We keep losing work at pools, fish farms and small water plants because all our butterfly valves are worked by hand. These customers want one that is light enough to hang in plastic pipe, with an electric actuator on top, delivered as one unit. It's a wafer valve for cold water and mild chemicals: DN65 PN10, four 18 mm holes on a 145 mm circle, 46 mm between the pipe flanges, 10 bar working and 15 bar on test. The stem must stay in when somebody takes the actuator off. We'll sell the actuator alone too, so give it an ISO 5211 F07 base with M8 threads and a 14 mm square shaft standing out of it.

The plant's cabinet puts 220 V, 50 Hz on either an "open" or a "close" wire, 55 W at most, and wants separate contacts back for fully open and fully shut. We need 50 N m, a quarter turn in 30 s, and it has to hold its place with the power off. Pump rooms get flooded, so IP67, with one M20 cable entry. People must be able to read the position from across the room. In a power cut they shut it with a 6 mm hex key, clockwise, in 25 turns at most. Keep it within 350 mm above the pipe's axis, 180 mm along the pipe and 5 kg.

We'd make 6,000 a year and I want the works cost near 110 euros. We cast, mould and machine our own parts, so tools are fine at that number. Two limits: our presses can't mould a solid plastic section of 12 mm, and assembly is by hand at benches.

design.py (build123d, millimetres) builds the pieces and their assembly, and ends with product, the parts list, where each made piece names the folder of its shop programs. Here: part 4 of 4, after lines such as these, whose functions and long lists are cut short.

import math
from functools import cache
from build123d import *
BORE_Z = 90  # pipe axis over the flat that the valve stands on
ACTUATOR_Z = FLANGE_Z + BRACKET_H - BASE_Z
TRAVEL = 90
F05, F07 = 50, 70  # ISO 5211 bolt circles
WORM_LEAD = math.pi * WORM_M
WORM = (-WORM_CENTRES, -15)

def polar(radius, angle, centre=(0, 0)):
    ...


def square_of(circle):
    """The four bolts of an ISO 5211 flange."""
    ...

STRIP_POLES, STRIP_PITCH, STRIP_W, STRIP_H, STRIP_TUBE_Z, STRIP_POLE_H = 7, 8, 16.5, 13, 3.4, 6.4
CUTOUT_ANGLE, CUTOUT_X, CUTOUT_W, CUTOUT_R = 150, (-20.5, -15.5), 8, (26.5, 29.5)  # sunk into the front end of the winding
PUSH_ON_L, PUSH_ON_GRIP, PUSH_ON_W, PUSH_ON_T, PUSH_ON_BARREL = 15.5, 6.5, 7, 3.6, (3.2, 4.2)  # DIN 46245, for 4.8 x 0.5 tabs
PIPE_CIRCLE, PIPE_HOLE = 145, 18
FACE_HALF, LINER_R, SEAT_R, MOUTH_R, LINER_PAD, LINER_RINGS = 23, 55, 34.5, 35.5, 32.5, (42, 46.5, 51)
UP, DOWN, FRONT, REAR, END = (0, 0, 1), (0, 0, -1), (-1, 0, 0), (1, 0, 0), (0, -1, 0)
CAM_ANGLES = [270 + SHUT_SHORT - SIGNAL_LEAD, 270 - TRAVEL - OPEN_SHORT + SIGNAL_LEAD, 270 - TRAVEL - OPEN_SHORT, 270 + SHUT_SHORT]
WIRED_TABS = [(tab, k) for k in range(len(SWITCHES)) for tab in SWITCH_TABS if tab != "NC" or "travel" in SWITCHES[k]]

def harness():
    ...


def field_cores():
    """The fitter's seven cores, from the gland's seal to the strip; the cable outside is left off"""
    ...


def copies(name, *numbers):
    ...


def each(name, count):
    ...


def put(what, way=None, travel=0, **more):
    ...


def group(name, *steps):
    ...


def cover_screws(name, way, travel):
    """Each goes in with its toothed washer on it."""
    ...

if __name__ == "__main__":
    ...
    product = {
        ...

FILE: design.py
        #   1 blue: neutral to the thermal cut-out and the motor's common lead, and to the heater.
        #   2 red: close, through the close travel switch (COM to NC) to one motor lead. 3 black: open, likewise to the other lead.
        #   The capacitor bridges the two NC tabs. At either end of travel the switch's NO tab feeds the 2 W heater.
        #   4 white: signal common to both NO tabs; 5 brown: open signal; 6 grey: shut signal (dry contacts, 5 A).
        #   7 earth, to its own screw on a faced pad of the housing; the covers are earthed by their screws, through toothed washers on faced seats.
        #   There is no driver, brake or encoder, and no wire crosses a joint.
        #   The harness is crimped on the bench and pushed onto the switches; the clip keeps the motor's, capacitor's and heater's leads clear of the cams.
        #   The earth wire is green and yellow, and the heater comes with its leads soldered and sleeved
        "cables": harness() + field_cores(),
        "order": [
            put("Valve body-1"),
            put("Liner-1", END, 60),  # folded, and worked into its seat
            put("Disc-1", END, 60),
            *[group(f"bush {k}", put(f"Stem bush-{k}"), put(f"Bush O-ring-{2 * k - 1}", DOWN, 10), put(f"Bush O-ring-{2 * k}", UP, 10)) for k in (1, 2, 3)],
            put("@bush 2", UP, 80),
            put("@bush 3", UP, 45),
            put("Stem circlip-1", UP, 10),
            group("stem", put("Stem-1"), put("Stem O-ring-1", DOWN, 30), put("Stem O-ring-2", UP, 90), put("Stem O-ring-3", UP, 60)),
            put("@stem", DOWN, 250),
            put("@bush 1", DOWN, 50),
            group("plug", put("Plug-1"), put("Bush O-ring-7", UP, 10)),
            put("@plug", DOWN, 20),
            put("Plug circlip-1", DOWN, 10),
            put("Bracket-1", UP, 40),
            put(each("Flange washer", 4), UP, 5),
            put(each("Flange bolt", 4), UP, 31),
            *[put(name, path=[[0, 0, -14], [0, math.copysign(40, y), 0]]) for k, (x, y) in enumerate(square_of(F05)) for name in (f"Flange washer-{k + 5}", f"Flange nut-{k + 1}")],
            put("Coupling-1", UP, 60),
            group(
                "actuator",
                put("Housing-1"),
                group("stator", put(["Stator-1", "Winding-1"]), put("Thermal cut-out-1", (0, *polar(1, CUTOUT_ANGLE)), 8)),
                put("@stator", FRONT, 80),
                put(["Output bush-1", "Dowel-1", "Dowel-2"], UP, 90),
                put(["Hand shaft bush-1", "Gear pin-2", *copies("Dowel", 3, 4, 5)], FRONT, 20),
                put("Wave washer-1", FRONT, 90),
                group("rotor", put("Rotor shaft-1"), put("Rotor-1", REAR, 60),
                      put(["Rotor bearing inner ring-1", "Rotor bearing outer ring-1"], FRONT, 25), put(["Rotor bearing inner ring-2", "Rotor bearing outer ring-2"], REAR, 12)),
                put("@rotor", FRONT, 90),
                group("shield", put("End shield-1"), put("Cluster bush-1", FRONT, 10)),
                put("@shield", FRONT, 30),
                put(each("Shield screw", 2), FRONT, 25),
                put("Shim-1", FRONT, 80),
                put(["Worm bearing inner ring-2", "Worm bearing outer ring-2"], FRONT, 80),
                group("wheel", put("Worm wheel shaft-1"), put("Output O-ring-1", DOWN, 30)),
                put("@wheel", UP, 115),
                group("worm", put("Worm-1"), put(["Worm bearing inner ring-1", "Worm bearing outer ring-1"], FRONT, 25)),
                put("@worm", FRONT, 80, lead=-WORM_LEAD, at=[0, WORM[0], ACTUATOR_Z + WORM[1]]),  # screwed in through the wheel's throat, and pressed home against an anvil that stands in the rear port
                put("Circlip-1", FRONT, 20),
                group("deck", put("Deck-1"), put("Output bush-2", DOWN, 15), put(["Heater-1", "Heater case-1"], UP, 10), put(each("Heater screw", 2), UP, 10)),
                put("@deck", UP, 100),
                put(each("Deck screw", 3), UP, 50),
                put("Drive gear-1", FRONT, 15),
                group("first cluster", put("First cluster gear-1"), put("Gear pin-1", REAR, 25)),
                put("@first cluster", FRONT, 20),
                group("idler", put("Idler gear-1"), put("Idler bush-1", REAR, 10)),
                put("@idler", FRONT, 15),
                group("hand shaft", put("Hand shaft-1"), put("Hand shaft O-ring-1", FRONT, 10), put("Second cluster gear-1", REAR, 25)),
                put("@hand shaft", FRONT, 30),
                put("Gear gasket-1", FRONT, 25),
                group("gear cover", put("Gear cover-1"), put(["Cluster bush-2", "Port bush-1"], REAR, 20)),
                put("@gear cover", FRONT, 25),
                *cover_screws("Gear cover", FRONT, 25),
                put("Port cap-1", FRONT, 10),
                put("Cap sleeve-1", FRONT, 10),
                put("Cap screw-1", FRONT, 12),
                group("screw plug", put("Screw plug-1"), put("Sealing ring-1", FRONT, 13)),
                put("@screw plug", REAR, 15),  # tightened to 25 N m
                put(each("Stop screw", 2), REAR, 40),
                *[put([f"Stop nut-{k}", f"Stop nut ring-{k}"], REAR, 12) for k in (1, 2)],
                # The cams are roughly set in a jig on the bench, and their shaft is pressed in with the output at shut.
                group("cams", put("Cam shaft-1"), *[step for k, angle in enumerate(CAM_ANGLES, 1) for step in (put(f"Cam-{k}", UP, 75), put(f"Cam screw-{k}", (*polar(1, angle + 90), 0), 6))]),
                put("@cams", UP, 60),
                *[put([f"Limit switch-{k}", f"Switch lever-{k}"], path=[[0, -3, 0], [0, 0, 60]]) for k in range(1, 5)],
                put(each("Switch stud", 2), UP, 50),
                put(each("Switch nut", 2), UP, 25),
                # Here, before the harness is in the key's way, each cam is turned until its own switch trips, and locked; the signal cams are set by their lead before each end.
                put(each("Push-on receptacle", len(WIRED_TABS)), REAR, PUSH_ON_GRIP + 0.2),
                put("Harness clip-1", UP, 40),
                put("Clip screw-1", UP, 40),
                put("Capacitor-1", UP, 30),
                put("Capacitor screw-1", UP, 30),
                put(["Terminal strip-1", *each("Terminal", STRIP_POLES)], END, 20),
                put(each("Strip screw", 2), END, 20),
                put("Earth terminal-1", END, 15),
                put("Earth washer-1", END, 15),
                put("Earth screw-1", END, 20),
                put([f"Gland {part}-1" for part in ("body", "washer", "seal", "nut")], REAR, 15),
                # Here it is wired; the travel cams and the stops are trimmed on the valve, with the top cover off
                put("Terminal gasket-1", END, 15),
                put("Terminal cover-1", END, 20),
                *cover_screws("Terminal cover", END, 25),
                put("Top gasket-1", UP, 50),
                put("Top cover-1", UP, 50),
                *cover_screws("Top cover", UP, 35),
                put("Indicator-1", UP, 25),
                put("Indicator screw-1", UP, 15),
                put(["Mask-1", "Dome O-ring-1"], UP, 30),
                put("Dome-1", UP, 30),
                put(each("Dome screw", 4), UP, 30),
            ),
            put("@actuator", UP, 30),
            put(each("Base bolt", 4), DOWN, 18),
        ],
        "show": [{"move": {"valve": TRAVEL}, "seconds": 3, "steady": True}, {"move": {"valve": 0}, "seconds": 3, "steady": True}],
        "stands": False,
        "mounted": ["Valve body-1"],
        "spec": {
            "grams": 4400,  # an estimate: actuator 2.6 kg, valve 1.3 kg, bracket and coupling 0.5 kg
            "volts": 220,
            "watts": 55,
            "ip": 67,
            "hot": {"Heater-1": 70, "Heater case-1": 45},  # 2 W into the deck, in a room at 25 C
            "work": [{"drive": "rotor", "by": "motor", "out": "valve", "travel": TRAVEL, "newtons": 50000, "rated": 100}],
            "loads": [{"in": "Valve body-1", "bar": 10}, {"joint": "valve", "newton_metres": 50}],
            "mates": [["Valve body-1", f"PCD {PIPE_CIRCLE}"], ["Housing-1", f"PCD {F07}"]],
            # The bore is 69; the 20 is the ball that passes on each side of the open disc's hub
            "flows": [{"of": "water", "bar": 10, "in": [0, 2 - FACE_HALF, BORE_Z], "out": [0, FACE_HALF - 2, BORE_Z], "open": {"valve": TRAVEL}, "shut": {"valve": 0}, "bore": 20}],
        },
    }
